Machine builders keep asking us for a larger axis motor, mostly for vertical axes on milling machines and gantries, where the load must not drop when the power goes. I want an AC servo motor with a holding brake and a position encoder built in, for about 4,000 a year. It runs from a 380 V three-phase drive: 3 kW at 1,500 rpm, 18.5 N m continuous, 46 N m peak, 2,000 rpm at the top. The brake has to hold 32 N m with no power and let go on the drive's 24 V. The encoder must resolve 23 bits a turn, on 5 V and an RS-485 pair.

The machines are already drawn, so the mounting is fixed: a 180 mm square face, four M12 bolts on a 200 mm circle and a 152 mm pilot. The shaft is 32 mm with a 10 x 8 mm key and an M8 end thread, and takes hubs up to 70 mm long. Belts pull 1,600 N across it, 40 mm in front of the mounting face, and up to 588 N pushes it inward. There is 270 mm of room behind the face, or 370 mm with the machine's guard off. One fitter hangs the motor, so keep it under 20 kg. It sees coolant and dust, so IP65, in shops from -20 to 40 C.

Brakes get inspected on site. A fitter should be able to reach the friction parts with hand tools, with the motor still on its machine and its internal leads untouched. We're a motor maker with our own machining and stamping, but our dies give only one piece a stroke, so don't count on nested blanks.

## Design

**What the axis asks of the motor**

Stations are distances behind the mounting face.

- Torque: 18.5 N m continuous and 46 N m peak. On a 104 mm bore and a 52 mm stack, the peak is 46 / (2π x 0.052² x 0.052) = 52 kPa of shear in the air gap.
- Belt: 1,600 N at 40 mm in front of the face, with bearing centres at 19 and 194.5 mm. The front bearing carries 1,600 x 234.5 / 175.5 = 2,140 N and the rear one 540 N.
- Brake: 32 N m without power, reachable on site.

**Fitting rotor, brake and encoder into 270 mm**

1. **No gearing; everything sits on one shaft.** From the face come the flange (17 mm), stator housing (106), brake housing (60), rear shield (22) and encoder cover (36.5): 241.5 mm in all.

2. **Twelve slots, ten poles, one coil on each tooth.** The end windings then stand only 16 mm out of the stack. A six-pole distributed winding has coils that span 60 degrees, or 67 mm at the middle of the slot. Rising at 45 degrees, its ends stand about 33 mm out. That is some 17 mm more at each end, of copper that makes heat but no torque, and it pushes the brake back.

3. **The rear bearing sits behind the brake and passes through it.** The brake's bore is 54 mm and the 6205 bearing is 52 mm across, so the bearing stays on the shaft when the rear end slides off. A brake bored only to clear the 30 mm shaft would need a puller at every inspection.

4. **Aluminium bodies.** Housings, shields, cover and box weigh about 3.9 kg. In cast iron with the same walls they would gain some 6.5 kg and take the motor past 20 kg.

**Torque without cogging or a loose stack**

5. **Magnets on the rotor's surface.** Twenty arc magnets, 4.5 mm thick at the crown, lie on a 93 mm core under a 0.3 mm glass band. That leaves 52 - 51.3 = 0.7 mm of air. Twelve slots and ten poles cog 60 times a turn, every 6 degrees, so the two magnet rows stand 3 degrees apart, half a period. The rotor sheet's keyway is 1.5 degrees off a pole, and turning the second stack over gives the offset from one die.

6. **Rotor sheets from their own strip.** Cutting them from the stator's centre would save steel, but our dies give one piece a stroke.

7. **The stator is shrunk in.** It is 0.21 to 0.37 mm larger than its bore. Aluminium outgrows steel by 0.0018 mm a kelvin at this diameter, so the loosest fit grips up to about 135 C (20 + 0.21 / 0.0018).

8. **Winding.** Each tooth has 70 turns of 1.12 mm wire. A 3.5 mm lane stays open in each slot for the winding needle, and a PPS wedge closes it afterwards. At 7 A and 0.84 ohm a phase, the cold copper loss is 3 x 7² x 0.84 = 123 W; I estimate 180 W hot. It leaves through housing and flange, with no fan.

**Carrying the belt**

9. **A 6208 in front locates the shaft.** A retainer clamps its outer ring; a collar and a circlip hold the inner one. Belt and thrust together give an equivalent load of about 2.3 kN. Against a rating of about 30 kN that is some 24,000 hours at 1,500 rpm.

10. **The rear bearing floats in a steel sleeve.** A wave washer loads it. A steel seat keeps its fit when hot, where an aluminium one would open.

11. **C45 shaft.** Bending is about 17 MPa at the inner end of the output keyway, and 46 N m adds 7 MPa of torsion at 32 mm. With a notch factor of 4 that makes √(68² + 3 x 28²) = 84 MPa, against a fatigue limit of about 250 MPa for C45. The interfaces set the diameters, not strength.

**Holding a vertical axis with no power**

12. **Six springs clamp a disc between two steel plates.** Each gives 210 N. With two faces at a mean radius of 46 mm and a friction of 0.4, the brake holds 2 x 0.4 x 1,260 x 0.046 = 46 N m. The required 32 N m needs only 0.28.

13. **A fixed gap of 0.2 mm.** Three spacers of 14.2 mm set it and take the armature's torque. The coil draws 24 / 14.6 = 1.6 A. I estimate its pull at 1,900 N when hot, against 1,260 N of springs.

**Reading 23 bits beside a brake**

14. **A magnetic encoder.** An optical disc could be fouled by grease from the rear bearing, which can pass the 1 mm ring of air round the magnet holder. Here a magnet in the shaft's end faces a board 3.5 mm away. The board lies in a steel carrier under a steel lid, which lead the brake's stray field round the sensor.

**Keeping coolant out and leads undisturbed**

15. **Four O-rings close the body, with a lip seal on a 36 mm track.** Flat gaskets seal the box and the connectors.

16. **Three connectors, so that no lead crosses the rear joint.** Power leaves by a box on the brake housing. The brake and feedback connectors travel with the rear end. The box's gasket is squeezed from 2 to 1.5 mm between two milled recesses, and the bare foot round it earths the box.

**Making it**

- Stator and brake housings: one extruded 6063 profile, bored. Its screw holes are extruded at tapping size. A casting 106 mm deep with 1.5 degrees of draft would taper 2.8 mm a side, to be bored off again.
- Shields, cover and box: die cast A380, machined at seats and joints.
- Sheets: stamped from 0.5 mm electrical steel, 104 each for stator and rotor.
- Tooth insulators, wedges and coil cup: moulded in glass-filled PPS. Slot liners: die cut and folded.
- Shaft, brake hub, brake body, carrier, spacers, balance rings and magnet holder: turned.
- Armature and brake cover plate: laser cut and ground flat. Retainer and encoder lid: laser cut.
- Friction disc: pressed phenolic compound, faced on both sides.
- Brake springs: coiled. Box gasket: die cut. Connector cap: moulded in TPE. Encoder board: FR4.
- Bought: bearings, seals, magnets, connectors, keys, circlips, screws and labels.

**Putting it together**

1. Weld, insulate, wind and varnish the stator; drop it into the housing at 160 C.
2. Build the rotor: front ring, key, sheets, rear ring, magnets and band. Balance it, then add brake hub, rear bearing and encoder magnet.
3. Build the rear end on the bench, with the disc centred on a mandrel until the springs clamp it.
4. Clamp the front bearing in its shield, draw the rotor in by its end thread, and fit circlip and seal.
5. Pass the housing over the rotor and tighten four M6 screws.
6. Add the brake housing and bring the phase leads up through its grommet.
7. Slide on the rear end: the bearing enters first, then the shaft is turned until the teeth meet. Fit four M6 x 80 screws.
8. Snap the pins into the power connector, screw the box down, stick on the labels and store the encoder's zero.

For an inspection, step 7 is undone, and then the three brake screws. These have 11.6 mm of thread engaged, so they let the springs down over their whole 6.2 mm.

**Check against the brief**

- 3 kW at 1,500 rpm and 18.5 N m continuous: to be tested. 18.5 N m gives 2.9 kW; a full 3 kW takes 19.1 N m, and I estimate 19 N m at 7 A. I have yet to calculate how hot the winding gets there, and to ask whether 2.9 kW will do.
- 46 N m peak: to be tested; estimated at 19 A.
- 2,000 rpm: to be tested. An estimated 170 V per 1,000 rpm makes 340 V, close under the 380 V supply. The winding's drop under load comes on top and must be worked out; past 380 V, the coils need fewer turns.
- Brake, 32 N m and release on 24 V: to be tested, on run-in linings and with a hot coil.
- 23 bits, on 5 V and an RS-485 pair: to be tested. The 23 bits are resolution, not accuracy.
- Face, bolts, pilot, shaft and 70 mm hub: met, at 180, 200, 152 and 32 mm, with 79 - 9 = 70 mm from the shaft's tip to its shoulder.
- 1,600 N and 588 N: met, by the stresses and bearing life above. The thrust passes through the front circlip and the retainer's four M4 screws, at 147 N each; circlip and screw each bear several kN.
- 270 mm: met, at 241.5 mm. The brake's connector points rearward, so I prescribe an angled plug for its cable.
- 20 kg: met. The pieces add up to 16.2 kg with the brake, and the specification says the same. Leads and varnish come on top, so the first motor must still be weighed.
- IP65 and -20 to 40 C: to be tested.
- 4,000 a year: not shown. Stamping takes 208 x 4,000 = 832,000 strokes; the hours for press, winding and machining aren't added up yet.
- Brake access: to be tested. It takes four screws to free the rear end and three to open the brake, with no puller, and no internal lead is undone. The rear end must slide back 81 mm to clear the shaft, which takes it to 323 mm behind the face, so the guard has to be off. A disc that has been taken out needs a mandrel to centre it again.

Weak spots that stay open:

- The brake gap cannot be adjusted. I expect release up to 0.4 mm; after that the disc is changed. Its life in stops can't be calculated until the buyer gives the axis's mass and speed.
- The belt must be slackened before the rear end comes off, as the 540 N it puts on the rear bearing would tilt the rotor against the stator. With the rear end off, the shaft's end must still be supported, as the magnets pull the rotor sideways. The long screws also hold the brake housing, which then sits only on the stator housing's spigot and must be steadied, so that it doesn't pull on the phase leads. A shaft support, a steady and the disc's mandrel must still be drawn.
- There is no winding temperature sensor, so the drive must guard against overload. I have to ask whether the buyer's drives track its heat; if not, a sensor and two more pins in the power connector are needed.

One hazard I don't leave unmarked: the brake comes off with the rear end, and an unpropped vertical axis then falls. A yellow label on the encoder cover's back, between the four rear screws and facing whoever loosens them, says to prop the whole axis before the belt is slackened or the first of them loosened. It can only warn: with the rear end off, nothing in the motor holds the axis. I have yet to ask the buyer whether the machines can lock it; if they can't, they need a lock.

design.py (build123d, millimetres) builds the pieces and their assembly, and ends with product, the parts list, where each made piece names the folder of its shop programs. Its other words: bodies: what moves as one, the first standing still; joins: how the copies of a body hold; joints: a tree, each at 0 in the pose drawn; after: joints that move first; stops: copies that meet at the end of a range; springs: their two ends; cables: drawn only; order: each copy with the way it comes from, and how far; show: about six seconds of the product at work; stands: false if it is held, hung or bolted down; mounted: what a wall, door or bench holds; in_place: wound, tied or threaded where it sits; yearly: how many are made in a year; spec: the ratings, loads, sizes and flows of such a product; drives: what moves each axis; tools: tool points with their payload; tolerances: datums, sizes and fits that matter, by piece. Part 1 of 3:

FILE: design.py
"""180 mm flange AC servo motor: 380 V, 3 kW at 1500 rpm, with holding brake and 23-bit magnetic encoder.

Round pieces have z along the shaft, toward the rear, and y up. A station (_AT) is a distance behind the mounting face.
A corner of an outline is (u, v), (u, v, radius) or (u, v, -chamfer).
"""
import math

from build123d import *


# ---- Main sizes and stations
FRAME = 180
HALF = FRAME / 2
BODY_L = 241.5
FLANGE_T = 17
HOUSING_L = 106
BRAKE_HOUSING_L = 60
BRAKE_HOUSING_AT = FLANGE_T + HOUSING_L
REAR_AT = BRAKE_HOUSING_AT + BRAKE_HOUSING_L
STOCK = 0.5  # left on the castings' machined faces; their hidden ribs and bosses lack the small root fillets
LEAD, EDGE, ROOT = 0.5, 0.3, 0.6  # lead-in chamfer, broken edge, radius at a turned shoulder
SLIP, BODY_SLIP = 0.03, 0.07  # clearance of a small pilot and of the body's spigots, off their diameter
CLEAR = {3: 3.4, 4: 4.5, 5: 5.5, 6: 6.6}  # clearance holes
PITCH = {3: 0.5, 4: 0.7, 5: 0.8, 6: 1, 8: 1.25}
TAP_DRILL = {3: 2.5, 4: 3.3, 5: 4.2, 6: 5, 8: 6.8}

# ---- Spigots and O-rings of the body
SPIGOT_D, SPIGOT_L, SPIGOT_BORE = 166, 7, 157
FRONT_SPIGOT_D, STATOR_WAY = 170, 161
O_RING_BORE, FRONT_O_RING_BORE, O_RING_CORD = 162, 166, 2
O_GROOVE_W, O_GROOVE_DEEP, O_GROOVE_FROM = 2.65, 1.55, 2
TIE_ALONG, TIE_OUT = 49.5, 81  # the four screws that tie the body, in a pinwheel
TIE_WASHER = (6.4, 12, 1.6)  # ISO 7089 M6, under the rear screws
DOWEL_OUT, DOWEL_D, DOWEL_L, DOWEL_PROUD, DOWEL_HOLE = 72, 4, 10, 3, 4.2  # ISO 2338, in one lug, so that the rear end fits one way only

# ---- Front shield
CORNER_CUT = 19
BOLT_CIRCLE, BOLT_HOLE = 200, 13.5  # the 180 mm servo flange's holes, for M12
PILOT_D, PILOT_H, PILOT_BORE = 152, 5, 139.5
FACE_RIB_W, FACE_POCKET, FACE_BLEND = 12.5, 4.5, 0.7
HUB_D, HUB_H = 67, 6
SCREW_POCKET_W, SCREW_POCKET_DEEP = 16, 7
FRONT_FLOOR = 4
FRONT_BOSS_D, FRONT_RELIEF_D = 88, 73
INNER_RIB_W, INNER_RIB_TOPS, INNER_RIB_KNEE, INNER_RIBS = 3, (22, 7.5, 7), 63, 8
FLANGE_WALL, FLANGE_FLOOR, CHANNEL_W = 3.3, 5.5, 5  # the flange and the ribs are cored from behind
SEAL_BORE, SEAL_W, SEAL_AT, SEAL_STOP_D, SEAL_LEAD = 56, 8, -5, 53, 1.5
FRONT_BEARING, FRONT_BEARING_AT = (40, 80, 18), 10  # 6208
RETAINER_AT = FRONT_BEARING_AT + FRONT_BEARING[2]
RETAINER_D, RETAINER_BORE, RETAINER_T, RETAINER_R = 108, 70, 3.04, 48.5
RETAINER_NIP = 0.2  # the bearing stands proud of its boss, so that the retainer clamps it

# ---- Housing profile
PAD_HALF, LUG_FROM, LUG_TO, RIB_TO = 36, 42.5, 57, 46.5  # middle flat, a groove each side, then a screw lug on one side and a rib on the other
RELIEF_R = 6  # in the hollow corners, which clear the heads of the mounting bolts
TUBE_R = 86
FLUTES, FLUTE_W = (25, 31.5), 3  # cooling flutes of the sides and the underside
TIE_THREAD = 14
WINDING_ROOM_D, WINDING_ROOMS = 164, ((2, 25), (87, 102))  # the bore is relieved round both end windings, from and to

# ---- Stator
SLOTS, SHEET_T, SHEETS = 12, 0.5, 104
STACK_L, STACK_AT = SHEETS * SHEET_T, 48
STATOR_D, STATOR_BORE, STATOR_SHRINK = 160, 104, 0.25  # goes into the housing at 160 C; the loosest fit, 0.21, grips up to 135 C
TOOTH_W, SHOE_AT, YOKE_AT, SLOT_MOUTH, SLOT_R = 14, 54.5, 73.5, 6, 0.75
PEG_R, PEG_HOLE, PEG_L = 75.5, 3, 3
TOOTH_PITCH, SEAM_NOTCH_R = 360 / SLOTS, 1.5
LINER_T, LINER_OVER, LINER_FLAP = 0.25, 4, 5.8  # overhang and flaps give 4 mm of creepage to the core; the flaps end at the needle's lane
DRUM_H, DRUM_R, CHEEK_T, INNER_CHEEK, OUTER_CHEEK, FOOT = 6, 1.8, 2, (21.5, 12), (35, 16), (3.4, 8)  # a cheek's width and height
NEEDLE_LANE = 3.5  # left free between the two coils of a slot, for a winding needle 2.8 wide
COIL_GAP, COIL_KNEE, COIL_CROWN, COIL_ENDS = 0.75, 58, 70.4, (2.3, 2.4)  # the winding's thickness at the shoe and at the yoke
WEDGE_AT, WEDGE_W, WEDGE_T, WEDGE_WEB, WEDGE_OVER = 56.25, 7.5, 1, 1.2, 8

# ---- Rotor
POLES, STAGGER = 10, 3
CORE_D, CORE_BORE, CORE_PRESS = 93, 42, 0.04
CORE_RIM_R, CORE_HUB_R, SPOKES, SPOKE_W = 39.5, 27.5, 5, 5
MAGNET_W, MAGNET_T, MAGNET_EDGE = 27, 4.5, 1.8
LOCATOR_W, LOCATOR_H = 1.5, 1
BAND_T = 0.3
RING_D, RING_T, RING_HOLE, RING_HOLE_R, RING_LEAD = 86, 5, 8, 33, 0.8
RING_SHRINK = 0.1  # still tight at 120 C, where the aluminium has outgrown the shaft by 0.05
RING_BORE = CORE_BORE + CORE_PRESS - RING_SHRINK

# ---- Rear shield
REAR_PLATE, REAR_RIM, REAR_WALL, TIE_SEAT = 3.5, 7.5, 3.5, 8.5
REAR_BORE, REAR_BOSS_D, REAR_BOSS_END, REAR_PAD = 58, 67, 24, 2
COVER_SEAT, COVER_SPIGOT_D, COVER_SPIGOT_BORE = 22, 96, 88
COVER_O_RING_BORE = 92
COVER_SCREW_R, BRAKE_BOSS_TOP = 57.5, 16
FINS, FIN_W = 12, 3
REAR_BEARING, REAR_BEARING_AT = (25, 52, 15), REAR_AT + 4  # 6205
WAVE_D, WAVE_BORE, WAVE_T, WAVE_H, WAVE_NIP = 51.6, 43.5, 0.6, 2.4, 0.2  # 4.8 high when free
WAVE_AT = REAR_BEARING_AT + REAR_BEARING[2]
M12_R, M12_ANGLE, M12_PAD, M12_SEAT, M12_BORE = 68, 195, 22, 5.5, 11  # the brake's connector stands on a pad between two fins
M12_FLANGE, M12_FLANGE_T, M12_HOLES, M12_TAIL = 20, 2.5, 14, 8  # M12 x 1 flange receptacle, IEC 61076-2-101

# ---- Brake
BRAKE_D, BRAKE_BORE, BRAKE_L, BRAKE_PILOT_L = 124, 54, 26, 3  # the rear bearing passes through the whole brake
COIL_POCKET = (71, 100, 20)  # inside, outside, depth
CUP_WALL, CUP_PLAY = 1.1, 0.1
BRAKE_R, BRAKE_SCREWS_FROM = 56, 30  # circle of springs and screws
BRAKE_GAP, ARMATURE_T, DISC_T, COVER_PLATE_T = 0.2, 6, 8, 3.2  # the hot coil draws the armature over a gap of up to 0.4
DISC_D, LINING_BORE, DISC_WEB, DISC_LEAD = 102, 82, 6, 1
SPACER_D, SPACER_BORE, SPACER_L = 9, 5.3, BRAKE_GAP + ARMATURE_T + DISC_T
NOTCH_W = 9.3
SPRINGS, SPRING_D, SPRING_WIRE, SPRING_COILS, SPRING_FREE = 6, 8.5, 1.7, 8, 27.4  # 210 N each as fitted: 46 N m at a friction of 0.4, and the rated 32 at 0.28
SPRING_POCKET_D, SPRING_POCKET = 9, 21
SPRING_L = SPRING_POCKET + BRAKE_GAP
LEAD_HOLE, LEAD_HOLE_FROM, LEAD_ANGLE = 5, 6, 210
BRAKE_AT = REAR_AT - REAR_PAD - BRAKE_L
ARMATURE_AT = BRAKE_AT - BRAKE_GAP - ARMATURE_T
DISC_AT = ARMATURE_AT - DISC_T
COVER_PLATE_AT = DISC_AT - COVER_PLATE_T
MODULE, TEETH, BACKLASH = 2, 30, 0.15
BRAKE_HUB_D, BRAKE_HUB_L, BRAKE_HUB_TEETH_L, BRAKE_HUB_AT, HUB_KEYWAY_DEEP = 43, 24, 8, 123.5, 3.3

# ---- Shaft
SHAFT_D, SHAFT_OUT, TRACK_D = 32, 79, 36
SHOULDER_AT = -HUB_H - 3  # a pulley drawn home stays clear of the shield
END_THREAD, END_THREAD_L = 8, 25  # tapped 60 degree centre hole, to draw a pulley on
KEY_ANGLE = 22
SEAT_FROM, COLLAR_D, NECK_D, HUB_SEAT_D = 4.3, 47, 35, 30
CORE_SEAT_FROM, CORE_SEAT_TO = STACK_AT - RING_T, STACK_AT + STACK_L + RING_T + 1
SHAFT_END = 205.5
KEYS = {"output": (10, 8, 56, -40), "core": (12, 8, 50, STACK_AT + STACK_L / 2), "brake": (8, 7, 22, BRAKE_HUB_AT + BRAKE_HUB_L / 2)}  # DIN 6885 A: width, height, length, station
KEY_SEATS, KEY_PROUD, KEY_PRESS = {"output": SHAFT_D, "core": CORE_BORE, "brake": HUB_SEAT_D}, 3, 0.02
CIRCLIPS = {40: (1.75, 37.5, 1.85, 6, 4.4, 5.6), 30: (1.5, 28.6, 1.6, 5, 3.5, 4.2), 25: (1.2, 23.9, 1.3, 4.4, 3, 3.6)}  # DIN 471: thickness, groove, its width, lug, back, gap
GROOVES_AT = {40: FRONT_BEARING_AT - CIRCLIPS[40][2], 30: BRAKE_HUB_AT + BRAKE_HUB_L, 25: WAVE_AT}

# ---- Encoder
HOLDER_D, HOLDER_L, HOLDER_SHANK, HOLDER_SHANK_L, HOLDER_PRESS = 14, 8, 8, 10, 0.02  # the shank is knurled
SENSOR_MAGNET_D, SENSOR_MAGNET_T = 10, 2.5
CARRIER_AT = REAR_AT + REAR_BOSS_END
CARRIER_D, CARRIER_T, CARRIER_BORE, CARRIER_TUBE_D, CARRIER_SCREW_R = 80, 2.5, 45, 63, 36
SLEEVE_L, WAVE_SEAT_BORE, CARRIER_EYE = 21.5, 43, 16
BOARD_D, BOARD_T, BOARD_SEAT, BOARD_SCREW_R, BOARD_HOLE = 60, 1.6, 10, 26, 3.2
CARRIER_SCREW_ANGLES, BOARD_SCREW_ANGLES = (90, 210, 320), (30, 150, 260)  # uneven, so that carrier and board fit one way only
BOARD_AT = CARRIER_AT + BOARD_SEAT
SCREEN_T, SCREEN_WINDOW, SCREEN_PLAY, SCREEN_SPACER = 1.21, 12, 0.15, (3.2, 6, 3)
SCREEN_AT = BOARD_AT + BOARD_T + SCREEN_SPACER[2]
BOARD_RIM = SCREEN_AT - SCREEN_PLAY - BOARD_AT
SOCKET_Y, SOCKET_PITCH, SOCKET_H, PLUG_H = 16, 2, 5, 7.5
SOCKET_W, SOCKET_T, SOCKET_OFF, SOCKET_FLOOR = 10, 3.65, 0.3, 1.2  # Molex Micro-Latch 53253
PIN_W, PIN_H, PIN_TAIL, PIN_HOLE, PLUG_CAVITY = 0.5, 3.5, 3.2, 0.8, 1.4
COVER_AT = REAR_AT + COVER_SEAT
COVER_L, COVER_D, COVER_WALL, EAR_D, EAR_T = BODY_L - COVER_AT, 103, 3, 12, 5
TURRET_W, TURRET_L, TURRET_TOP, TURRET_MID, TURRET_BORE = 31, 33.5, 68, 18.5, 21
M23_FLANGE, M23_FLANGE_T, M23_HOLES, M23_TAIL = 28, 2.5, 22.6, 9  # M23 x 1 flange receptacle

# ---- Connector box
GASKET_T, GASKET_SET = 1, 0.8  # under the connectors: as cut, and as squeezed
BOX_W, BOX_L, BOX_H, BOX_WALL, BOX_TOP, BOX_AT = 64.5, 56.5, 38, 3.25, 3.5, 153
BOX_CORNER, BOX_FOOT, BOX_FOOT_H = 2.5, 1.25, 2
GASKET_CORNER, GASKET_PLAY = 6, 0.15  # the gasket lies in a recess; the foot round it lands on bare metal, and earths the box
BOX_GASKET_T, BOX_RECESS, GASKET_SEAT = 2, 0.8, 0.7  # it is squeezed between that recess and a seat milled into the brake housing
BOX_SCREWS, BOX_BOSS_R, BOX_CORE_D = (54, 46), 5.2, 6.6
BOX_THREAD = 8.3
WIRE_HOLE, WIRE_POCKET, WIRE_POCKET_DEEP, EARTH_X, EARTH_ANGLE = 12, 20, 5.2, 23.5, -120  # the pocket thins the wall to a grommet's groove
GROMMET_D, GROMMET_BORE, GROMMET_T, BUNDLE_D = 16, 8, 2, 5.7
M40_D, M40_FLANGE, M40_FLANGE_T, M40_HOLES, M40_H, M40_TAIL = 40, 44, 3, 36, 26.5, 10  # M40 x 1.5 receptacle, with a tapped flange behind the wall
M40_PIN_R, M40_PINS = 8.5, {"PE": 0, "V": 90, "W": 180, "U": 270}
CAP_D, CAP_H, CAP_RIM_D, CAP_TOP, CAP_DOME, CAP_TAB_W, CAP_BEAD = 45, 18, 49, 1.8, 2.5, 10, 3.5
CAP_GRIP = 0.3
M40_Z = FRAME + BOX_H - BOX_TOP - GASKET_SET
LABEL, LABEL_AT = (42, 70, 0.15), 75
WARNING = (60, 40, 0.15)  # on the encoder cover's back, where it faces whoever loosens the rear screws


# ---- Sketch and feature helpers
def polar(r, angle):
    return r * math.cos(math.radians(angle)), r * math.sin(math.radians(angle))


def turned(point, angle):
    c, s = polar(1, angle)
    return (point[0] * c - point[1] * s, point[0] * s + point[1] * c, *point[2:])


def circle_of(r, count, first=0):
    return [polar(r, first + k * 360 / count) for k in range(count)]


def square_of(w, h=None):
    return [(i * w / 2, j * (h or w) / 2) for i, j in ((1, 1), (-1, 1), (-1, -1), (1, -1))]


def slope(length, degrees):
    return length * math.tan(math.radians(degrees))


def outline(corners, plane=Plane.XY):
    """A sketch through corners, each sharp, rounded or chamfered."""
    area = sum(a[0] * b[1] - b[0] * a[1] for a, b in zip(corners, [*corners[1:], corners[0]]))
    with BuildSketch(plane) as sketch:
        Polygon(*[c[:2] for c in (corners if area > 0 else corners[::-1])], align=None)
        for size in sorted({c[2] for c in corners if len(c) > 2}):
            spots = [c for c in corners if c[2:] == (size,)]
            picked = [v for v in sketch.vertices() if any(math.dist((v.X, v.Y), c[:2]) < 1e-4 for c in spots)]
            fillet(picked, size) if size > 0 else chamfer(picked, -size)
    return sketch.sketch


def section(corners):
    """Half a section (r, z), to be revolved about z."""
    return outline(corners, Plane.XZ)


def drafted(sketch, amount, angle):
    """The sketch extruded along z; its sides lean in by angle, or out if that is negative."""
    way = (0, 0, math.copysign(1, amount))
    with BuildPart() as block:
        extrude(sketch, abs(amount), dir=way)
        draft(block.faces() - block.faces().filter_by(Plane.XY), Plane(sketch.faces()[0].center(), z_dir=way), angle)
    return block.part


def drill_depth(d, thread):
    """Full-diameter depth of a blind hole under a thread of that length."""
    return thread + 2 * PITCH[d]


def tapped_hole(d, thread):
    """A blind tapped hole that enters at z = 0 and runs to -z, with its drill point."""
    r, deep = TAP_DRILL[d] / 2, drill_depth(d, thread)
    with BuildPart() as hole:
        revolve(section([(0, 0), (d / 2, 0), (d / 2, -thread), (r, -thread), (r, -deep), (0, -deep - slope(r, 31))]), Axis.Z)
    return hole.part


def drilled_hole(d, deep):
    """A blind hole that enters at z = 0 and runs to -z, with its drill point."""
    with BuildPart() as hole:
        revolve(section([(0, 0), (d / 2, 0), (d / 2, -deep), (0, -deep - slope(d / 2, 31))]), Axis.Z)
    return hole.part


def facing(points, z, way):
    """Places on the plane z whose own z points along way (1 or -1)."""
    return [Location((x, y, z), (0 if way > 0 else 180, 0, 0)) for x, y in points]


def o_ring_groove(d, start):
    r, z = d / 2, start
    return [(r + 1, z), (r - O_GROOVE_DEEP, z), (r - O_GROOVE_DEEP, z + O_GROOVE_W), (r + 1, z + O_GROOVE_W)]


TIES = [turned((TIE_ALONG, TIE_OUT), a) for a in range(0, 360, 90)]
BOLTS = circle_of(BOLT_CIRCLE / 2, 4, 45)
RETAINER_SCREWS = circle_of(RETAINER_R, 4)
BRAKE_SCREWS = circle_of(BRAKE_R, 3, BRAKE_SCREWS_FROM)
SPRING_SPOTS = circle_of(BRAKE_R, SPRINGS)
COVER_SCREWS = circle_of(COVER_SCREW_R, 4, 45)
CARRIER_SCREWS = [polar(CARRIER_SCREW_R, a) for a in CARRIER_SCREW_ANGLES]
BOARD_SCREWS = [polar(BOARD_SCREW_R, a) for a in BOARD_SCREW_ANGLES]
M12_SCREWS = [turned((M12_R + x, y), M12_ANGLE) for x, y in square_of(M12_HOLES)]
DOWEL = (TIE_ALONG, DOWEL_OUT)
SPIGOT_R = (SPIGOT_D - BODY_SLIP) / 2
THREADS = {"retainer": 11, "brake": 13, "cover": 9, "carrier": 6.5, "board": 7, "M23": 6.5}  # tapped depths

# ---- Front shield
FRONT_BOSS_END = RETAINER_AT - RETAINER_NIP
FRONT_PARTING = FLANGE_T + STOCK
PILOT_CUT = [(PILOT_D / 2 - 0.8, -PILOT_H), (PILOT_D / 2, -PILOT_H + 0.8), (PILOT_D / 2, 0, ROOT), (116, 0)]
SEAL_CUT = [(SEAL_BORE / 2 + SEAL_LEAD, -HUB_H), (SEAL_BORE / 2, -HUB_H + SEAL_LEAD), (SEAL_BORE / 2, SEAL_AT + SEAL_W, ROOT), (SEAL_STOP_D / 2, SEAL_AT + SEAL_W), (SEAL_STOP_D / 2, FRONT_FLOOR + 1)]
FRONT_BORE_CUT = [(FRONT_SPIGOT_D / 2 + 0.8, FLANGE_T), (FRONT_SPIGOT_D / 2, FLANGE_T - 0.8), (FRONT_SPIGOT_D / 2, FLANGE_T - SPIGOT_L - 0.5), (FRONT_SPIGOT_D / 2 - 1.5, FLANGE_T - SPIGOT_L - 2)]
FRONT_SEAT_CUT = [(FRONT_BEARING[1] / 2 + LEAD, FRONT_BOSS_END), (FRONT_BEARING[1] / 2, FRONT_BOSS_END - LEAD), (FRONT_BEARING[1] / 2, FRONT_BEARING_AT, ROOT), (FRONT_RELIEF_D / 2 - 1, FRONT_BEARING_AT)]


def flange_outline(inset=0, corner=(2,)):
    edge, cut = HALF - inset, HALF - CORNER_CUT - slope(inset, 22.5)
    return [turned(c, a) for a in range(0, 360, 90) for c in ((edge, cut, *corner), (cut, edge, *corner))]


def screw_pocket_sketch(grow=0):
    with BuildSketch() as notches:
        with PolarLocations(0, 4):
            with Locations((TIE_ALONG, HALF)):
                SlotCenterToCenter(2 * (HALF - TIE_OUT), SCREW_POCKET_W + 2 * grow, rotation=90)
    return notches.sketch


def front_shield_cores():
    """What the die takes out from behind: pockets round the bolt bosses, and channels in the face's ribs."""
    with BuildSketch(Plane.XY.offset(FRONT_PARTING)) as pockets:
        add(outline(flange_outline(FLANGE_WALL, ())))
        Circle(FRONT_SPIGOT_D / 2 + 3, mode=Mode.SUBTRACT)
        with Locations(*BOLTS):
            Circle(BOLT_HOLE / 2 + FLANGE_WALL, mode=Mode.SUBTRACT)
        add(screw_pocket_sketch(2.8), mode=Mode.SUBTRACT)
        with PolarLocations(BOLT_CIRCLE / 2, 4, 45):
            Rectangle(40, 11, mode=Mode.SUBTRACT)
        fillet(pockets.vertices(), 1.2)
    cores = [drafted(face, FLANGE_FLOOR - FRONT_PARTING, 2.8) for face in pockets.sketch.faces()]
    for inner, outer, top in ((SEAL_BORE / 2 + 3, FRONT_BEARING[1] / 2 - 1.4, FRONT_BEARING_AT + 1), (FRONT_BOSS_D / 2 + 1.4, PILOT_BORE / 2 + 1, FRONT_FLOOR + 1.5)):
        with BuildSketch(Plane.XY.offset(top)) as channels:
            with PolarLocations((inner + outer) / 2, 4, 45):
                SlotOverall(outer - inner, CHANNEL_W)
        cores += [drafted(face, FACE_POCKET - PILOT_H - top, 4) for face in channels.sketch.faces()]
    return cores


def front_shield_casting():
    boss_top, room = FRONT_BOSS_END + STOCK, FRONT_SPIGOT_D / 2 - STOCK
    seat, throat, root = FRONT_BEARING[1] / 2 - STOCK, SEAL_STOP_D / 2 - STOCK, FRONT_FLOOR - 1
    upright = (Align.CENTER, Align.CENTER, Align.MIN)
    with BuildSketch() as sectors:
        Circle(PILOT_BORE / 2)
        Circle(HUB_D / 2 + 1, mode=Mode.SUBTRACT)
        for angle in (45, -45):
            Rectangle(FRAME, FACE_RIB_W, rotation=angle, mode=Mode.SUBTRACT)
        fillet(sectors.vertices(), 2)
    with BuildPart() as pocket:
        add(drafted(sectors.faces().sort_by(Axis.Y)[-1].moved(Location((0, 0, -PILOT_H))), FACE_POCKET, 6))
        fillet(pocket.faces().sort_by(Axis.Z)[-1].edges(), 1)
    with BuildPart() as rib:
        for r, top in zip((FRONT_BOSS_D / 2 - 1, INNER_RIB_KNEE, room + 1), INNER_RIB_TOPS):
            w, narrow = INNER_RIB_W / 2 + 0.4, INNER_RIB_W / 2 + 0.4 - slope(top - root, 3)
            add(outline([(-w, root), (w, root), (narrow, top), (-narrow, top)], Plane.YZ.offset(r)))
        loft(ruled=True)
    web = drafted(outline(square_of(5, 6.4), Plane.XY.offset(root)), boss_top - root, 1.4)
    with BuildPart() as shield:
        add(drafted(outline(flange_outline(), Plane.XY.offset(FRONT_PARTING)), -FRONT_PARTING - STOCK, 1.2))
        # pilot and hub in front, four pockets between their ribs
        revolve(section([(0, -HUB_H), (HUB_D / 2 - 0.2, -HUB_H, 0.6), (HUB_D / 2, -PILOT_H), (PILOT_D / 2 + STOCK, -PILOT_H), (PILOT_D / 2 + STOCK + 0.2, -STOCK, 0.8), (room, -STOCK), (room, 0), (0, 0)]), Axis.Z)
        with PolarLocations(0, 4):
            add(pocket.part, mode=Mode.SUBTRACT)
        fillet([e for e in shield.edges().filter_by_position(Axis.Z, -PILOT_H - 0.01, 0.01 - PILOT_H) if not e.is_closed], FACE_BLEND)
        # the room for the housing's spigot, and the bearing boss with its ribs and screw bosses
        revolve(section([(0, FRONT_FLOOR), (room - slope(FRONT_PARTING - FRONT_FLOOR, 2.6), FRONT_FLOOR, 2), (room, FRONT_PARTING), (0, FRONT_PARTING)]), Axis.Z, mode=Mode.SUBTRACT)
        revolve(section([(FRONT_RELIEF_D / 2 - 2.5, root), (FRONT_RELIEF_D / 2 - 2.5, FRONT_FLOOR), (FRONT_RELIEF_D / 2 - 0.5, FRONT_FLOOR, 1.5), (FRONT_RELIEF_D / 2, FRONT_BEARING_AT + STOCK),
                         (seat - 0.7, FRONT_BEARING_AT + STOCK, 0.8), (seat, boss_top), (FRONT_BOSS_D / 2, boss_top), (FRONT_BOSS_D / 2 + 1, FRONT_FLOOR, 1.5), (FRONT_BOSS_D / 2 + 3, FRONT_FLOOR), (FRONT_BOSS_D / 2 + 3, root)]), Axis.Z)
        with PolarLocations(0, INNER_RIBS, 180 / INNER_RIBS):
            add(rib.part)
        with Locations(*[(x, y, root) for x, y in RETAINER_SCREWS]):
            Cone(4.6, 4, boss_top - root, align=upright)
        with PolarLocations(FRONT_BOSS_D / 2 + 1, 4):
            add(web)
        revolve(section([(0, -HUB_H), (SEAL_BORE / 2 - STOCK, -HUB_H), (SEAL_BORE / 2 - STOCK - 0.5, SEAL_AT + SEAL_W - STOCK, ROOT), (throat + 0.1, SEAL_AT + SEAL_W - STOCK), (throat, FRONT_FLOOR), (0, FRONT_FLOOR)]), Axis.Z, mode=Mode.SUBTRACT)
        add(front_shield_cores(), mode=Mode.SUBTRACT)
        # screw pockets, open to the edge, and cored holes
        for notch in screw_pocket_sketch().faces():
            add(drafted(notch.moved(Location((0, 0, -STOCK))), SCREW_POCKET_DEEP + STOCK, 4), mode=Mode.SUBTRACT)
        for spots, d, z in ((BOLTS, BOLT_HOLE, -STOCK), (TIES, CLEAR[6], SCREW_POCKET_DEEP)):
            with Locations(*[(x, y, z) for x, y in spots]):
                Cone(d / 2 - 0.3, d / 2 - 0.3 - slope(FRONT_PARTING - z, 3), FRONT_PARTING - z, align=upright, mode=Mode.SUBTRACT)
    return shield.part


def make_front_shield():
    with BuildPart() as shield:
        add(front_shield_casting())
        revolve(section([*PILOT_CUT, (116, -HUB_H), (PILOT_CUT[0][0], -HUB_H)]), Axis.Z, mode=Mode.SUBTRACT)
        revolve(section([(0, -HUB_H), *SEAL_CUT, (0, FRONT_FLOOR + 1)]), Axis.Z, mode=Mode.SUBTRACT)
        revolve(section([(80, RETAINER_AT), (116, RETAINER_AT), (116, FLANGE_T), *FRONT_BORE_CUT, (80, FLANGE_T)]), Axis.Z, mode=Mode.SUBTRACT)
        revolve(section([(0, RETAINER_AT + 1), (55, RETAINER_AT + 1), (55, FRONT_BOSS_END), *FRONT_SEAT_CUT, (0, FRONT_BEARING_AT)]), Axis.Z, mode=Mode.SUBTRACT)
        with Locations(*facing(BOLTS, 0, -1)):
            CounterSinkHole(BOLT_HOLE / 2, BOLT_HOLE / 2 + LEAD, counter_sink_angle=90)
        with Locations(*TIES):
            Hole(CLEAR[6] / 2)
        with Locations(*facing(RETAINER_SCREWS, FRONT_BOSS_END, 1)):
            add(tapped_hole(4, THREADS["retainer"]), mode=Mode.SUBTRACT)
    return shield.part


def make_bearing_retainer():
    with BuildPart() as retainer:
        with BuildSketch():
            Circle(RETAINER_D / 2)
            Circle(RETAINER_BORE / 2, mode=Mode.SUBTRACT)
            with Locations(*RETAINER_SCREWS):
                Circle(CLEAR[4] / 2, mode=Mode.SUBTRACT)
        extrude(amount=RETAINER_T)
    return retainer.part


# ---- Housing and brake housing: one extruded profile
def hollow_corner(inset=0):
    """From the rib of one side down to the tube, and across to the lug of the next side."""
    r = TUBE_R + 1 - inset
    rib, lug = RIB_TO - inset, LUG_TO - inset
    return [(-rib, math.sqrt(r * r - rib * rib), RELIEF_R + inset), (-math.sqrt(r * r - lug * lug), lug, RELIEF_R + inset)]


def housing_profile():
    """Four flats between grooves, four screw lugs in a pinwheel. The top has no flutes: the box seals on it."""
    def groove(a, b, r):
        return [(a, HALF, r), (a, math.sqrt(TUBE_R**2 - a * a), r), (b, math.sqrt(TUBE_R**2 - b * b), r), (b, HALF, r)]

    corners = []
    for angle in range(0, 360, 90):
        flutes = [c for x in FLUTES for c in groove(x - FLUTE_W / 2, x + FLUTE_W / 2, 0.8)] if angle else []
        half = [*flutes, *groove(PAD_HALF, LUG_FROM, 1.2)]
        side = [(LUG_TO, HALF, 2), *half[::-1], *[(-x, y, r) for x, y, r in half], (-RIB_TO, HALF, 2), *hollow_corner()]
        corners += [turned(c, angle) for c in side]
    with BuildSketch() as profile:
        add(outline(corners))
        Circle(SPIGOT_BORE / 2, mode=Mode.SUBTRACT)
        with Locations(*TIES):
            Circle(TAP_DRILL[6] / 2, mode=Mode.SUBTRACT)
    return profile.sketch


STATOR_SEAT = STACK_AT - FLANGE_T
HOUSING_END = HOUSING_L + SPIGOT_L
FRONT_SPIGOT_R = (FRONT_SPIGOT_D - BODY_SLIP) / 2
HOUSING_BORE_CUT = [(STATOR_WAY / 2 + LEAD, -SPIGOT_L), (STATOR_WAY / 2, LEAD - SPIGOT_L), (STATOR_WAY / 2, STATOR_SEAT - 4), (STATOR_D / 2, STATOR_SEAT - 1), (STATOR_D / 2, STATOR_SEAT + STACK_L), (SPIGOT_BORE / 2 - 1, STATOR_SEAT + STACK_L)]
FRONT_SPIGOT_CUT = [(FRONT_SPIGOT_R - 1, -SPIGOT_L), (FRONT_SPIGOT_R, 1 - SPIGOT_L), (FRONT_SPIGOT_R, 0, ROOT), (109, 0)]
HOUSING_SPIGOT_CUT = [(SPIGOT_R - 1, HOUSING_END), (SPIGOT_R, HOUSING_END - 1), (SPIGOT_R, HOUSING_L, ROOT), (109, HOUSING_L)]
BRAKE_HOUSING_CUT = [(SPIGOT_D / 2 + 1, 0), (SPIGOT_D / 2, 1), (SPIGOT_D / 2, BRAKE_HOUSING_L - 1), (SPIGOT_D / 2 + 1, BRAKE_HOUSING_L)]
BOX_MID = BOX_AT - BRAKE_HOUSING_AT


def make_housing():
    with BuildPart() as housing:
        extrude(housing_profile().moved(Location((0, 0, -SPIGOT_L))), HOUSING_L + 2 * SPIGOT_L)
        revolve(section([(0, -SPIGOT_L), *HOUSING_BORE_CUT, (0, STATOR_SEAT + STACK_L)]), Axis.Z, mode=Mode.SUBTRACT)
        for start, end in WINDING_ROOMS:
            with Locations((0, 0, (start + end) / 2)):
                Cylinder(WINDING_ROOM_D / 2, end - start, mode=Mode.SUBTRACT)
        revolve(section([*FRONT_SPIGOT_CUT, (109, -SPIGOT_L)]), Axis.Z, mode=Mode.SUBTRACT)
        revolve(section(o_ring_groove(FRONT_SPIGOT_D, -O_GROOVE_FROM - O_GROOVE_W)), Axis.Z, mode=Mode.SUBTRACT)
        revolve(section([*HOUSING_SPIGOT_CUT, (109, HOUSING_END)]), Axis.Z, mode=Mode.SUBTRACT)
        revolve(section(o_ring_groove(SPIGOT_D, HOUSING_L + O_GROOVE_FROM)), Axis.Z, mode=Mode.SUBTRACT)
        with Locations(*facing(TIES, 0, -1), *facing(TIES, HOUSING_L, 1)):
            Cylinder(3, TIE_THREAD, align=(Align.CENTER, Align.CENTER, Align.MAX), mode=Mode.SUBTRACT)  # M6
        with Locations((*DOWEL, HOUSING_L)):
            add(drilled_hole(DOWEL_HOLE, DOWEL_PROUD + 1), mode=Mode.SUBTRACT)
    return housing.part


def make_brake_housing():
    top = Plane((0, HALF, BOX_MID), x_dir=(-1, 0, 0), z_dir=(0, 1, 0))
    with BuildPart() as housing:
        extrude(housing_profile(), BRAKE_HOUSING_L)
        revolve(section([(0, 0), *BRAKE_HOUSING_CUT, (0, BRAKE_HOUSING_L)]), Axis.Z, mode=Mode.SUBTRACT)
        with Locations(*TIES):
            Hole(CLEAR[6] / 2)
        with Locations(*facing([DOWEL], 0, -1), *facing([DOWEL], BRAKE_HOUSING_L, 1)):
            add(drilled_hole(DOWEL_D, DOWEL_L - DOWEL_PROUD + 1), mode=Mode.SUBTRACT)  # reamed
        with BuildSketch(top):
            RectangleRounded(BOX_W, BOX_L, GASKET_CORNER)
        extrude(amount=-GASKET_SEAT, mode=Mode.SUBTRACT)
        with Locations(top):
            CounterBoreHole(WIRE_HOLE / 2, WIRE_POCKET / 2, WIRE_POCKET_DEEP, depth=15)  # way for the leads
            with Locations((EARTH_X, 0)):
                Hole(2, depth=15)  # M4 earth screw
            with Locations(*square_of(*BOX_SCREWS)):
                add(tapped_hole(4, BOX_THREAD), mode=Mode.SUBTRACT)
    return housing.part


# ---- Stator
SLOT_HALF = TOOTH_PITCH / 2
TOOTH_ANGLES = [k * TOOTH_PITCH for k in range(SLOTS)]


def slot_corners():
    """One slot, about +x: from its mouth round behind one shoe, along the tooth, across the yoke, and back."""
    tip = (SHOE_AT - SLOT_MOUTH / 2 * math.sin(math.radians(SLOT_HALF))) / math.cos(math.radians(SLOT_HALF))
    side = [(STATOR_BORE / 2 - 2, SLOT_MOUTH / 2), (tip, SLOT_MOUTH / 2, 0.5), *[turned((x, -TOOTH_W / 2, SLOT_R), SLOT_HALF) for x in (SHOE_AT, YOKE_AT)]]
    return [*[(x, -y, *r) for x, y, *r in side], *side[::-1]]


def make_stator_lamination():
    with BuildPart() as sheet:
        with BuildSketch():
            Circle((STATOR_D + STATOR_SHRINK) / 2)
            Circle(STATOR_BORE / 2, mode=Mode.SUBTRACT)
            with PolarLocations(0, SLOTS, SLOT_HALF):
                add(outline(slot_corners()), mode=Mode.SUBTRACT)
            with PolarLocations(PEG_R, SLOTS):
                Circle(PEG_HOLE / 2, mode=Mode.SUBTRACT)
            with PolarLocations(STATOR_D / 2, SLOTS // 2, TOOTH_PITCH):
                Circle(SEAM_NOTCH_R, mode=Mode.SUBTRACT)  # the seams that hold the stack lie in these
        extrude(amount=SHEET_T)
    return sheet.part


def liner_path(inset):
    """The slot's wall, moved inward by inset, from one flap's edge round to the other's."""
    r, wall, floor = SLOT_R - inset, -TOOTH_W / 2 - inset, YOKE_AT - slope(inset, 45 + SLOT_HALF / 2)
    side = [turned(c, SLOT_HALF) for c in ((SHOE_AT + inset, -TOOTH_W / 2 - LINER_FLAP), (SHOE_AT + inset, wall, r), (floor, wall, r))]
    return [*[(x, -y, *r) for x, y, *r in side], *side[::-1]]


def make_slot_liner():
    """Class F laminate of polyester film and fleece (DMD), 155 C."""
    with BuildPart() as liner:
        extrude(outline([*liner_path(0), *liner_path(LINER_T)[::-1]]), STACK_L + 2 * LINER_OVER)
    return liner.part


def make_tooth_insulator():
    """Lies on the end of the tooth that points along +x: a drum for the wire, whose ledges hold the liners' ends, two cheeks, and a peg into the yoke."""
    ledge, drum_l, drum_mid, w = Plane.XY.offset(LINER_OVER), YOKE_AT - SHOE_AT, (SHOE_AT + YOKE_AT) / 2, TOOTH_W / 2 + LINER_T
    cheeks = ((SHOE_AT - CHEEK_T / 2, *INNER_CHEEK), (YOKE_AT + CHEEK_T / 2, *OUTER_CHEEK))
    with BuildSketch(ledge) as plan:
        for x, long, wide in ((drum_mid, drum_l + CHEEK_T, TOOTH_W), (PEG_R + 0.3, *FOOT), *[(x, CHEEK_T, wide) for x, wide, _ in cheeks]):
            with Locations((x, 0)):
                Rectangle(long, wide)
        fillet(plan.vertices(), 0.6)
    with BuildPart() as insulator:
        add(drafted(plan.sketch, -LINER_OVER, 0.6))
        add(drafted(outline([(drum_mid + u, v, 1) for u, v in square_of(drum_l - 1, TOOTH_W - 2 * CHEEK_T)]), LINER_OVER, 1), mode=Mode.SUBTRACT)
        extrude(outline([(-w, LINER_OVER), (w, LINER_OVER), (w, DRUM_H, DRUM_R), (-w, DRUM_H, DRUM_R)], Plane.YZ.offset(SHOE_AT - CHEEK_T / 2)), drum_l + CHEEK_T, dir=(1, 0, 0))
        for x, wide, high in cheeks:
            add(drafted(outline([(x + u, v, 0.6) for u, v in square_of(CHEEK_T, wide)], ledge), high - LINER_OVER, 1))
        fillet(insulator.faces().filter_by(Plane.XY).filter_by(lambda f: abs(f.center().Z - LINER_OVER) < 0.01 and abs(f.center().X - drum_mid) + abs(f.center().Y) < 1).edges(), 0.6)
        with Locations(Location((PEG_R, 0, 0), (180, 0, 0))):
            Cone(PEG_HOLE / 2 - 0.05, PEG_HOLE / 2 - 0.15, PEG_L, align=(Align.CENTER, Align.CENTER, Align.MIN))
    return insulator.part


def coil_build(x):
    """Thickness of the winding between the liner and the needle's lane, at x along the tooth."""
    return slope(x, SLOT_HALF) - NEEDLE_LANE / 2 / polar(1, SLOT_HALF)[0] - TOOTH_W / 2 - LINER_T


def make_stator_coil():
    """70 turns of 1.12 mm wire, laid by the needle in nested layers round a tooth, its liners and its two insulators; drawn as their envelope"""
    w, length = TOOTH_W + 2 * LINER_T, STACK_L + 2 * DRUM_H
    with BuildPart() as coil:
        for x, build in ((SHOE_AT + COIL_GAP, COIL_ENDS[0]), *[(x, coil_build(x)) for x in (COIL_KNEE, COIL_CROWN)], (YOKE_AT - 1, COIL_ENDS[1])):
            with BuildSketch(Plane.YZ.offset(x)):
                RectangleRounded(w + 2 * build, length + 2 * build, DRUM_R + build)
        loft(ruled=True)
        with BuildSketch(Plane.YZ.offset(SHOE_AT)):
            RectangleRounded(w, length, DRUM_R)
        extrude(amount=YOKE_AT - SHOE_AT, mode=Mode.SUBTRACT)
    return coil.part


def make_slot_wedge():
    """Slides into the needle's lane after winding: its head shuts the mouth, and its web parts the two coils. y runs along the stack."""
    floor, end = turned((YOKE_AT, -TOOTH_W / 2), SLOT_HALF)[0] - LINER_T, STACK_L / 2 + WEDGE_OVER
    with BuildPart() as wedge:
        extrude(outline([(WEDGE_AT, -end), (floor, -end, 3), (floor, end, 3), (WEDGE_AT, end)]), WEDGE_WEB / 2, both=True)
        extrude(outline([(y, z, -2) for y, z in square_of(2 * end, WEDGE_W)], Plane.YZ.offset(WEDGE_AT)), WEDGE_T, dir=(1, 0, 0))
    return wedge.part


# ---- Rotor
CORE_KEYWAY_TOP = CORE_BORE / 2 + HUB_KEYWAY_DEEP
FIRST_POLE = 90 + STAGGER / 2  # off the keyway, so that the second stack, turned over, is staggered


def make_rotor_lamination():
    with BuildSketch() as windows:
        Circle(CORE_RIM_R)
        Circle(CORE_HUB_R, mode=Mode.SUBTRACT)
        with PolarLocations(CORE_RIM_R - 5, SPOKES, 90):
            Rectangle(20, SPOKE_W, mode=Mode.SUBTRACT)
        fillet(windows.vertices(), 3)
    with BuildPart() as sheet:
        with BuildSketch():
            Circle(CORE_D / 2)
            with PolarLocations(CORE_D / 2, POLES, FIRST_POLE + 180 / POLES):
                RectangleRounded(2 * LOCATOR_H, LOCATOR_W, 0.4)
            Circle(CORE_BORE / 2, mode=Mode.SUBTRACT)
            with Locations((0, CORE_KEYWAY_TOP / 2)):
                RectangleRounded(KEYS["core"][0] + 0.05, CORE_KEYWAY_TOP, 0.4, mode=Mode.SUBTRACT)
            add(windows.sketch, mode=Mode.SUBTRACT)
        extrude(amount=SHEET_T)
    return sheet.part


def make_rotor_magnet():
    r, y = CORE_D / 2, MAGNET_W / 2
    x = math.sqrt(r * r - y * y)
    with BuildPart() as magnet:
        with BuildSketch():
            with BuildLine():
                ThreePointArc((x, y), (r, 0), (x, -y))
                Line((x, -y), (x + MAGNET_EDGE, -y))
                ThreePointArc((x + MAGNET_EDGE, -y), (r + MAGNET_T, 0), (x + MAGNET_EDGE, y))
                Line((x + MAGNET_EDGE, y), (x, y))
            make_face()
        extrude(amount=STACK_L / 2, dir=(0, 0, 1))
    return magnet.part


def make_rotor_band():
    with BuildPart() as band:
        with BuildSketch():
            Circle(CORE_D / 2 + MAGNET_T + BAND_T)
            Circle(CORE_D / 2 + MAGNET_T, mode=Mode.SUBTRACT)
        extrude(amount=STACK_L)
    return band.part


RING_HOLES = circle_of(RING_HOLE_R, POLES)


def make_balance_ring():
    with BuildPart() as ring:
        revolve(section([(RING_BORE / 2, 0, -RING_LEAD), (RING_D / 2, 0, -LEAD), (RING_D / 2, RING_T, -LEAD), (RING_BORE / 2, RING_T, -RING_LEAD)]), Axis.Z)
        with Locations(*RING_HOLES):
            Hole(RING_HOLE / 2)  # take the balancing weights
    return ring.part


def shaft_corners():
    """The shaft's skin from the tip to the rear end."""
    front, core, hub, rear = FRONT_BEARING[0] / 2, (CORE_BORE + CORE_PRESS) / 2, HUB_SEAT_D / 2, REAR_BEARING[0] / 2
    return [(SHAFT_D / 2, -SHAFT_OUT, -1), (SHAFT_D / 2, SHOULDER_AT, ROOT), (TRACK_D / 2, SHOULDER_AT, -EDGE), (TRACK_D / 2, SEAT_FROM, ROOT), (front, SEAT_FROM, -LEAD),
            (front, RETAINER_AT, ROOT), (COLLAR_D / 2, RETAINER_AT, -LEAD), (COLLAR_D / 2, CORE_SEAT_FROM, -LEAD), (core, CORE_SEAT_FROM, ROOT), (core, CORE_SEAT_TO), (NECK_D / 2, CORE_SEAT_TO + 4),
            (NECK_D / 2, BRAKE_HUB_AT, -LEAD), (hub, BRAKE_HUB_AT, ROOT), (hub, REAR_BEARING_AT, -EDGE), (rear, REAR_BEARING_AT, ROOT), (rear, SHAFT_END, -LEAD)]


def keyway_floor(name):
    return KEY_SEATS[name] / 2 + KEY_PROUD - KEYS[name][1]


HOLDER_BORE_L, HOLDER_DRILL = HOLDER_SHANK_L + 4, HOLDER_SHANK - 0.2


def make_shaft():
    with BuildPart() as shaft:
        revolve(section([(0, -SHAFT_OUT), *shaft_corners(), (0, SHAFT_END)]), Axis.Z)
        for d, z in GROOVES_AT.items():
            _, root, wide, *_ = CIRCLIPS[d]
            revolve(section([(root / 2, z), (d / 2 + 1, z), (d / 2 + 1, z + wide), (root / 2, z + wide)]), Axis.Z, mode=Mode.SUBTRACT)
        for name, (wide, high, length, z) in KEYS.items():
            with BuildSketch(Plane((0, keyway_floor(name), z), x_dir=(0, 0, 1), z_dir=(0, 1, 0))):
                SlotOverall(length, wide - KEY_PRESS)
            extrude(amount=high, mode=Mode.SUBTRACT)
        with Locations(*facing([(0, 0)], -SHAFT_OUT, -1)):
            add(tapped_hole(END_THREAD, END_THREAD_L), mode=Mode.SUBTRACT)
            CounterSinkHole(3, END_THREAD / 2 + LEAD, depth=5, counter_sink_angle=60)
        with Locations((0, 0, SHAFT_END)):  # reamed seat of the magnet holder
            CounterSinkHole(HOLDER_SHANK / 2, HOLDER_SHANK / 2 + LEAD, depth=HOLDER_BORE_L, counter_sink_angle=60)
            Hole(HOLDER_DRILL / 2, depth=HOLDER_BORE_L + 1)
    return shaft.part


# ---- Rear shield
REAR_SPIGOT_CUT = [(SPIGOT_R - 1, -SPIGOT_L), (SPIGOT_R, 1 - SPIGOT_L), (SPIGOT_R, 0, ROOT), (109, 0)]
REAR_SEAT_CUT = [(REAR_BORE / 2 + LEAD, -REAR_PAD), (REAR_BORE / 2, LEAD - REAR_PAD), (REAR_BORE / 2, REAR_BOSS_END - LEAD), (REAR_BORE / 2 + LEAD, REAR_BOSS_END)]
COVER_SPIGOT_R, COVER_SPIGOT_END = (COVER_SPIGOT_D - SLIP) / 2, COVER_SEAT + SPIGOT_L
COVER_SPIGOT_CUT = [(COVER_SPIGOT_R - 1, COVER_SPIGOT_END), (COVER_SPIGOT_R, COVER_SPIGOT_END - 1), (COVER_SPIGOT_R, COVER_SEAT, ROOT), (65, COVER_SEAT)]


def rear_outline(inset, z):
    side = [(LUG_TO - inset, HALF - inset, 2), (inset - RIB_TO, HALF - inset, 2), *hollow_corner(inset)]
    return outline([turned(c, a) for a in range(0, 360, 90) for c in side], Plane.XY.offset(z))


def rear_shield_room():
    inner, outer, low, top = REAR_BOSS_D / 2, COVER_D / 2 - REAR_WALL, -REAR_PAD - STOCK, COVER_SEAT - REAR_PLATE
    with BuildPart() as room:
        revolve(section([(inner, low), (inner + slope(top - low, 2.2), top, 1.5), (outer - slope(top - low, 2.2), top, 1.5), (outer, low)]), Axis.Z)
    return room.part


def rear_shield_casting():
    seat, pad, lip = REAR_BORE / 2 - STOCK, -REAR_PAD - STOCK, -SPIGOT_L - STOCK
    boss_top, seat_top, spigot_top, root = REAR_BOSS_END + STOCK, COVER_SEAT + STOCK, COVER_SPIGOT_END + STOCK, REAR_PLATE - 1
    upright = (Align.CENTER, Align.CENTER, Align.MIN)
    with BuildPart() as fin:
        for r, top in ((COVER_D / 2 - 2, COVER_SEAT - 2), (HALF - REAR_WALL + 0.5, REAR_PLATE + 3)):
            w = FIN_W / 2 + 0.4
            add(outline([(-w, root), (w, root), (w - slope(top - root, 2.5), top), (slope(top - root, 2.5) - w, top)], Plane.YZ.offset(r)))
        loft(ruled=True)
        split(bisect_by=Plane((HALF - REAR_WALL + 0.5, 0, root), z_dir=(1, 0, 0.15)), keep=Keep.BOTTOM)
    web = drafted(outline(square_of(18, FIN_W + 0.8), Plane.XY.offset(COVER_SEAT - 1)), 4 - COVER_SEAT, 2.5)
    tie = drafted(outline(square_of(6, FIN_W + 1), Plane.XY.offset(root)), seat_top - root, 2)
    with BuildPart() as shield:
        add(drafted(rear_outline(0, -STOCK), REAR_RIM + STOCK, 1.5))
        add(drafted(rear_outline(REAR_WALL, REAR_RIM), REAR_PLATE - REAR_RIM, 4), mode=Mode.SUBTRACT)
        fillet([e for f in shield.faces().filter_by(Plane.XY) if abs(f.center().Z - REAR_PLATE) < 0.01 for e in f.edges()], 1)
        # spigot and brake pads in front
        revolve(section([(SPIGOT_BORE / 2 - 0.5, 0), (SPIGOT_BORE / 2, lip), (SPIGOT_D / 2 + STOCK, lip), (SPIGOT_D / 2 + STOCK + 0.25, 0)]), Axis.Z)
        with Locations(*[(x, y, pad) for x, y in BRAKE_SCREWS]):
            Cone(5.2, 5.5, -pad, align=upright)
        # the drum that carries the cover and the bearing boss, hollow from the front, with its webs and screw bosses
        revolve(section([(0, pad), (REAR_BOSS_D / 2 + 1, pad), (REAR_BOSS_D / 2 + 1, root), (COVER_D / 2 + 2, root), (COVER_D / 2 + 2, REAR_PLATE), (COVER_D / 2, REAR_PLATE, 1.5), (COVER_D / 2 - 0.5, seat_top),
                         (COVER_SPIGOT_D / 2 + STOCK + 0.2, seat_top, 0.8), (COVER_SPIGOT_D / 2 + STOCK, spigot_top), (COVER_SPIGOT_BORE / 2, spigot_top), (COVER_SPIGOT_BORE / 2 - 0.5, COVER_SEAT, 1),
                         (REAR_BOSS_D / 2 + 0.3, COVER_SEAT, 1), (REAR_BOSS_D / 2, boss_top), (0, boss_top)]), Axis.Z)
        add(rear_shield_room(), mode=Mode.SUBTRACT)
        with PolarLocations((REAR_BOSS_D + COVER_D - 2 * REAR_WALL) / 4, 6):
            add(web)
        with Locations(*[(x, y, COVER_SEAT - 1) for x, y in CARRIER_SCREWS]):
            Cone(3.5, 3.3, boss_top - COVER_SEAT + 1, align=upright)
            Cone(3, 3.5, 7, align=(Align.CENTER, Align.CENTER, Align.MAX))
        for spots, r, top in ((COVER_SCREWS, 4.2, seat_top), (BRAKE_SCREWS, 5, BRAKE_BOSS_TOP), (TIES, 6.6, TIE_SEAT + STOCK)):
            with Locations(*[(x, y, root) for x, y in spots]):
                Cone(r + slope(top - root, 2), r, top - root, align=upright)
        with PolarLocations(COVER_D / 2 + 1, 4, 45):
            add(tie)
        with PolarLocations(COVER_D / 2 + 1, 3, BRAKE_SCREWS_FROM):
            add(drafted(outline(square_of(5, 8), Plane.XY.offset(root)), BRAKE_BOSS_TOP - root, 2))
        with PolarLocations(0, FINS):
            add(fin.part)
        add(drafted(outline([turned((M12_R + x, y, 3), M12_ANGLE) for x, y in square_of(M12_PAD)], Plane.XY.offset(M12_SEAT)), root - M12_SEAT, -3))
        revolve(section([(0, pad), (seat, pad), (seat - 0.8, REAR_BOSS_END / 2), (seat, boss_top), (0, boss_top)]), Axis.Z, mode=Mode.SUBTRACT)
        for spots, r, top in ((TIES, CLEAR[6] / 2 - 0.8, TIE_SEAT + STOCK), ([polar(M12_R, M12_ANGLE)], M12_BORE / 2, M12_SEAT)):
            with Locations(*[(x, y, -STOCK) for x, y in spots]):
                Cone(r, r + slope(top + STOCK, 3), top + STOCK, align=upright, mode=Mode.SUBTRACT)
        for spots, z, r, deep in ((BRAKE_SCREWS, pad, 1.95, 11), (COVER_SCREWS, -STOCK, 2.3, 8)):  # core pins
            with Locations(*[(x, y, z) for x, y in spots]):
                Cone(r, r - slope(deep, 3.2), deep, align=upright, mode=Mode.SUBTRACT)
    return shield.part

def make_rear_shield():
    with BuildPart() as shield:
        add(rear_shield_casting())
        revolve(section([(70, -SPIGOT_L), *REAR_SPIGOT_CUT, (109, -SPIGOT_L - 1), (70, -SPIGOT_L - 1)]), Axis.Z, mode=Mode.SUBTRACT)
        revolve(section([(0, -SPIGOT_L), (65, -SPIGOT_L), (65, -REAR_PAD), *REAR_SEAT_CUT, (42, REAR_BOSS_END), (42, COVER_SPIGOT_END), *COVER_SPIGOT_CUT, (65, COVER_SPIGOT_END + 1), (0, COVER_SPIGOT_END + 1)]), Axis.Z, mode=Mode.SUBTRACT)
        revolve(section(o_ring_groove(SPIGOT_D, -O_GROOVE_FROM - O_GROOVE_W)), Axis.Z, mode=Mode.SUBTRACT)
        revolve(section(o_ring_groove(COVER_SPIGOT_D, COVER_SEAT + O_GROOVE_FROM)), Axis.Z, mode=Mode.SUBTRACT)
        revolve(section([(HALF - 3, TIE_SEAT), (109, TIE_SEAT), (109, TIE_SEAT + 1), (HALF - 3, TIE_SEAT + 1)]), Axis.Z, mode=Mode.SUBTRACT)  # seats of the tie screws
        for spots, d in ((TIES, CLEAR[6]), ([DOWEL], DOWEL_HOLE), (M12_SCREWS, 3)):  # the last are M3
            with Locations(*spots):
                Hole(d / 2)
        for spots, z, way, d, name in ((BRAKE_SCREWS, -REAR_PAD, -1, 5, "brake"), (COVER_SCREWS, COVER_SEAT, 1, 4, "cover"), (CARRIER_SCREWS, REAR_BOSS_END, 1, 3, "carrier")):
            with Locations(*facing(spots, z, way)):
                add(tapped_hole(d, THREADS[name]), mode=Mode.SUBTRACT)
    return shield.part


# ---- Brake
BRAKE_PILOT_R = (REAR_BORE - SLIP) / 2


def make_brake_body():
    inner, outer, deep = COIL_POCKET[0] / 2, COIL_POCKET[1] / 2, COIL_POCKET[2]
    with BuildPart() as body:
        revolve(section([(BRAKE_BORE / 2, 0, -LEAD), (BRAKE_D / 2, 0, -LEAD), (BRAKE_D / 2, BRAKE_L, -LEAD), (BRAKE_PILOT_R, BRAKE_L, ROOT), (BRAKE_PILOT_R, BRAKE_L + BRAKE_PILOT_L, -LEAD), (BRAKE_BORE / 2, BRAKE_L + BRAKE_PILOT_L)]), Axis.Z)
        revolve(section([(inner - LEAD, 0), (inner, LEAD), (inner, deep), (outer, deep), (outer, LEAD), (outer + LEAD, 0)]), Axis.Z, mode=Mode.SUBTRACT)
        with Locations(*facing(SPRING_SPOTS, 0, -1)):
            Hole(SPRING_POCKET_D / 2, depth=SPRING_POCKET)
        with Locations(*BRAKE_SCREWS):
            Hole(CLEAR[5] / 2)
        with Locations(Plane((0, BRAKE_D / 2, LEAD_HOLE_FROM), z_dir=(0, 1, 0))):
            Hole(LEAD_HOLE / 2, depth=BRAKE_D / 2 - outer + 2)
    return body.part


CUP_IN, CUP_OUT, CUP_H = COIL_POCKET[0] / 2 + CUP_PLAY, COIL_POCKET[1] / 2 - CUP_PLAY, COIL_POCKET[2] - 0.5
CUP_DRAFT = 0.2


def cup_slit():
    w = LEAD_HOLE / 2
    with BuildPart() as slit:
        extrude(outline([(-w - 0.6, 0), (w + 0.6, 0), (w, LEAD_HOLE_FROM + w, 1.5), (-w, LEAD_HOLE_FROM + w, 1.5)], Plane.XZ.offset(-CUP_OUT - 1)), 4)
    return slit.part


def make_coil_cup():
    """Insulates the brake coil from its pocket; open toward the armature, with a slit for the leads."""
    floor, a = CUP_H - CUP_WALL, CUP_DRAFT
    with BuildPart() as cup:
        revolve(section([(CUP_IN, 0), (CUP_IN + a, CUP_H, 1.2), (CUP_OUT - a, CUP_H, 1.2), (CUP_OUT, 0), (CUP_OUT - CUP_WALL, 0), (CUP_OUT - CUP_WALL - a, floor, 0.6), (CUP_IN + CUP_WALL + a, floor, 0.6), (CUP_IN + CUP_WALL, 0)]), Axis.Z)
        add(cup_slit(), mode=Mode.SUBTRACT)
    return cup.part


def make_brake_coil():
    """620 turns of 0.5 mm self-bonding wire, 14.6 ohm, wound on a mandrel with 56 % copper and potted with its leads; drawn as their envelope"""
    inner, outer = CUP_IN + CUP_WALL + CUP_DRAFT, CUP_OUT - CUP_WALL - CUP_DRAFT
    with BuildPart() as coil:
        revolve(section([(inner, 0, 0.8), (outer, 0, 0.8), (outer, CUP_H - CUP_WALL, 0.8), (inner, CUP_H - CUP_WALL, 0.8)]), Axis.Z)
    return coil.part


def brake_plate_sketch(bore, first_notch):
    with BuildSketch() as plate:
        Circle(BRAKE_D / 2)
        with PolarLocations(BRAKE_R + 5, 3, first_notch):
            SlotCenterToCenter(10, NOTCH_W, mode=Mode.SUBTRACT)
        fillet([v for v in plate.vertices() if math.hypot(v.X, v.Y) > BRAKE_D / 2 - 0.1 and abs(v.Y) > 0.1], 1)
        Circle(bore / 2, mode=Mode.SUBTRACT)
    return plate.sketch


def make_brake_armature():
    with BuildPart() as armature:
        extrude(brake_plate_sketch(BRAKE_BORE, BRAKE_SCREWS_FROM), ARMATURE_T)
    return armature.part


def make_brake_cover_plate():
    with BuildPart() as plate:
        extrude(brake_plate_sketch(LINING_BORE - 2, BRAKE_SCREWS_FROM + 60), COVER_PLATE_T)
        with Locations(*BRAKE_SCREWS):
            Hole(CLEAR[5] / 2)
    return plate.part


def make_brake_spacer():
    with BuildPart() as spacer:
        revolve(section([(SPACER_BORE / 2, 0), (SPACER_D / 2, 0, -EDGE), (SPACER_D / 2, SPACER_L, -EDGE), (SPACER_BORE / 2, SPACER_L)]), Axis.Z)
    return spacer.part


def make_brake_spring():
    with BuildPart() as spring:
        with BuildSketch():
            Circle(SPRING_D / 2)
            Circle(SPRING_D / 2 - SPRING_WIRE, mode=Mode.SUBTRACT)
        extrude(amount=SPRING_L)
    return spring.part


def involute_teeth(root, tip, thicker, z):
    """Outline of the hub's 20 degree teeth between two radii; one tooth lies on +x."""
    pitch_r, pressure = MODULE * TEETH / 2, math.radians(20)
    base = pitch_r * math.cos(pressure)

    def half_angle(r):
        a = math.acos(min(base / r, 1))
        return math.degrees((math.pi * MODULE / 2 + thicker) / (2 * pitch_r) + math.tan(pressure) - pressure - math.tan(a) + a)

    radii = (root, pitch_r, tip)
    with BuildSketch(Plane.XY.offset(z)) as teeth:
        with BuildLine():
            for k in range(TEETH):
                mid = k * 360 / TEETH
                rise, fall = ([polar(r, mid + side * half_angle(r)) for r in radii] for side in (-1, 1))
                ThreePointArc(*rise)
                ThreePointArc(rise[-1], polar(tip, mid), fall[-1])
                ThreePointArc(*fall[::-1])
                ThreePointArc(fall[0], polar(root, mid + 180 / TEETH), polar(root, mid + 360 / TEETH - half_angle(root)))
        make_face()
    return teeth.sketch


HUB_TIP_R, HUB_ROOT_R = MODULE * (TEETH / 2 + 1), MODULE * (TEETH / 2 - 1.25)
HUB_TEETH_FROM = BRAKE_HUB_L - BRAKE_HUB_TEETH_L
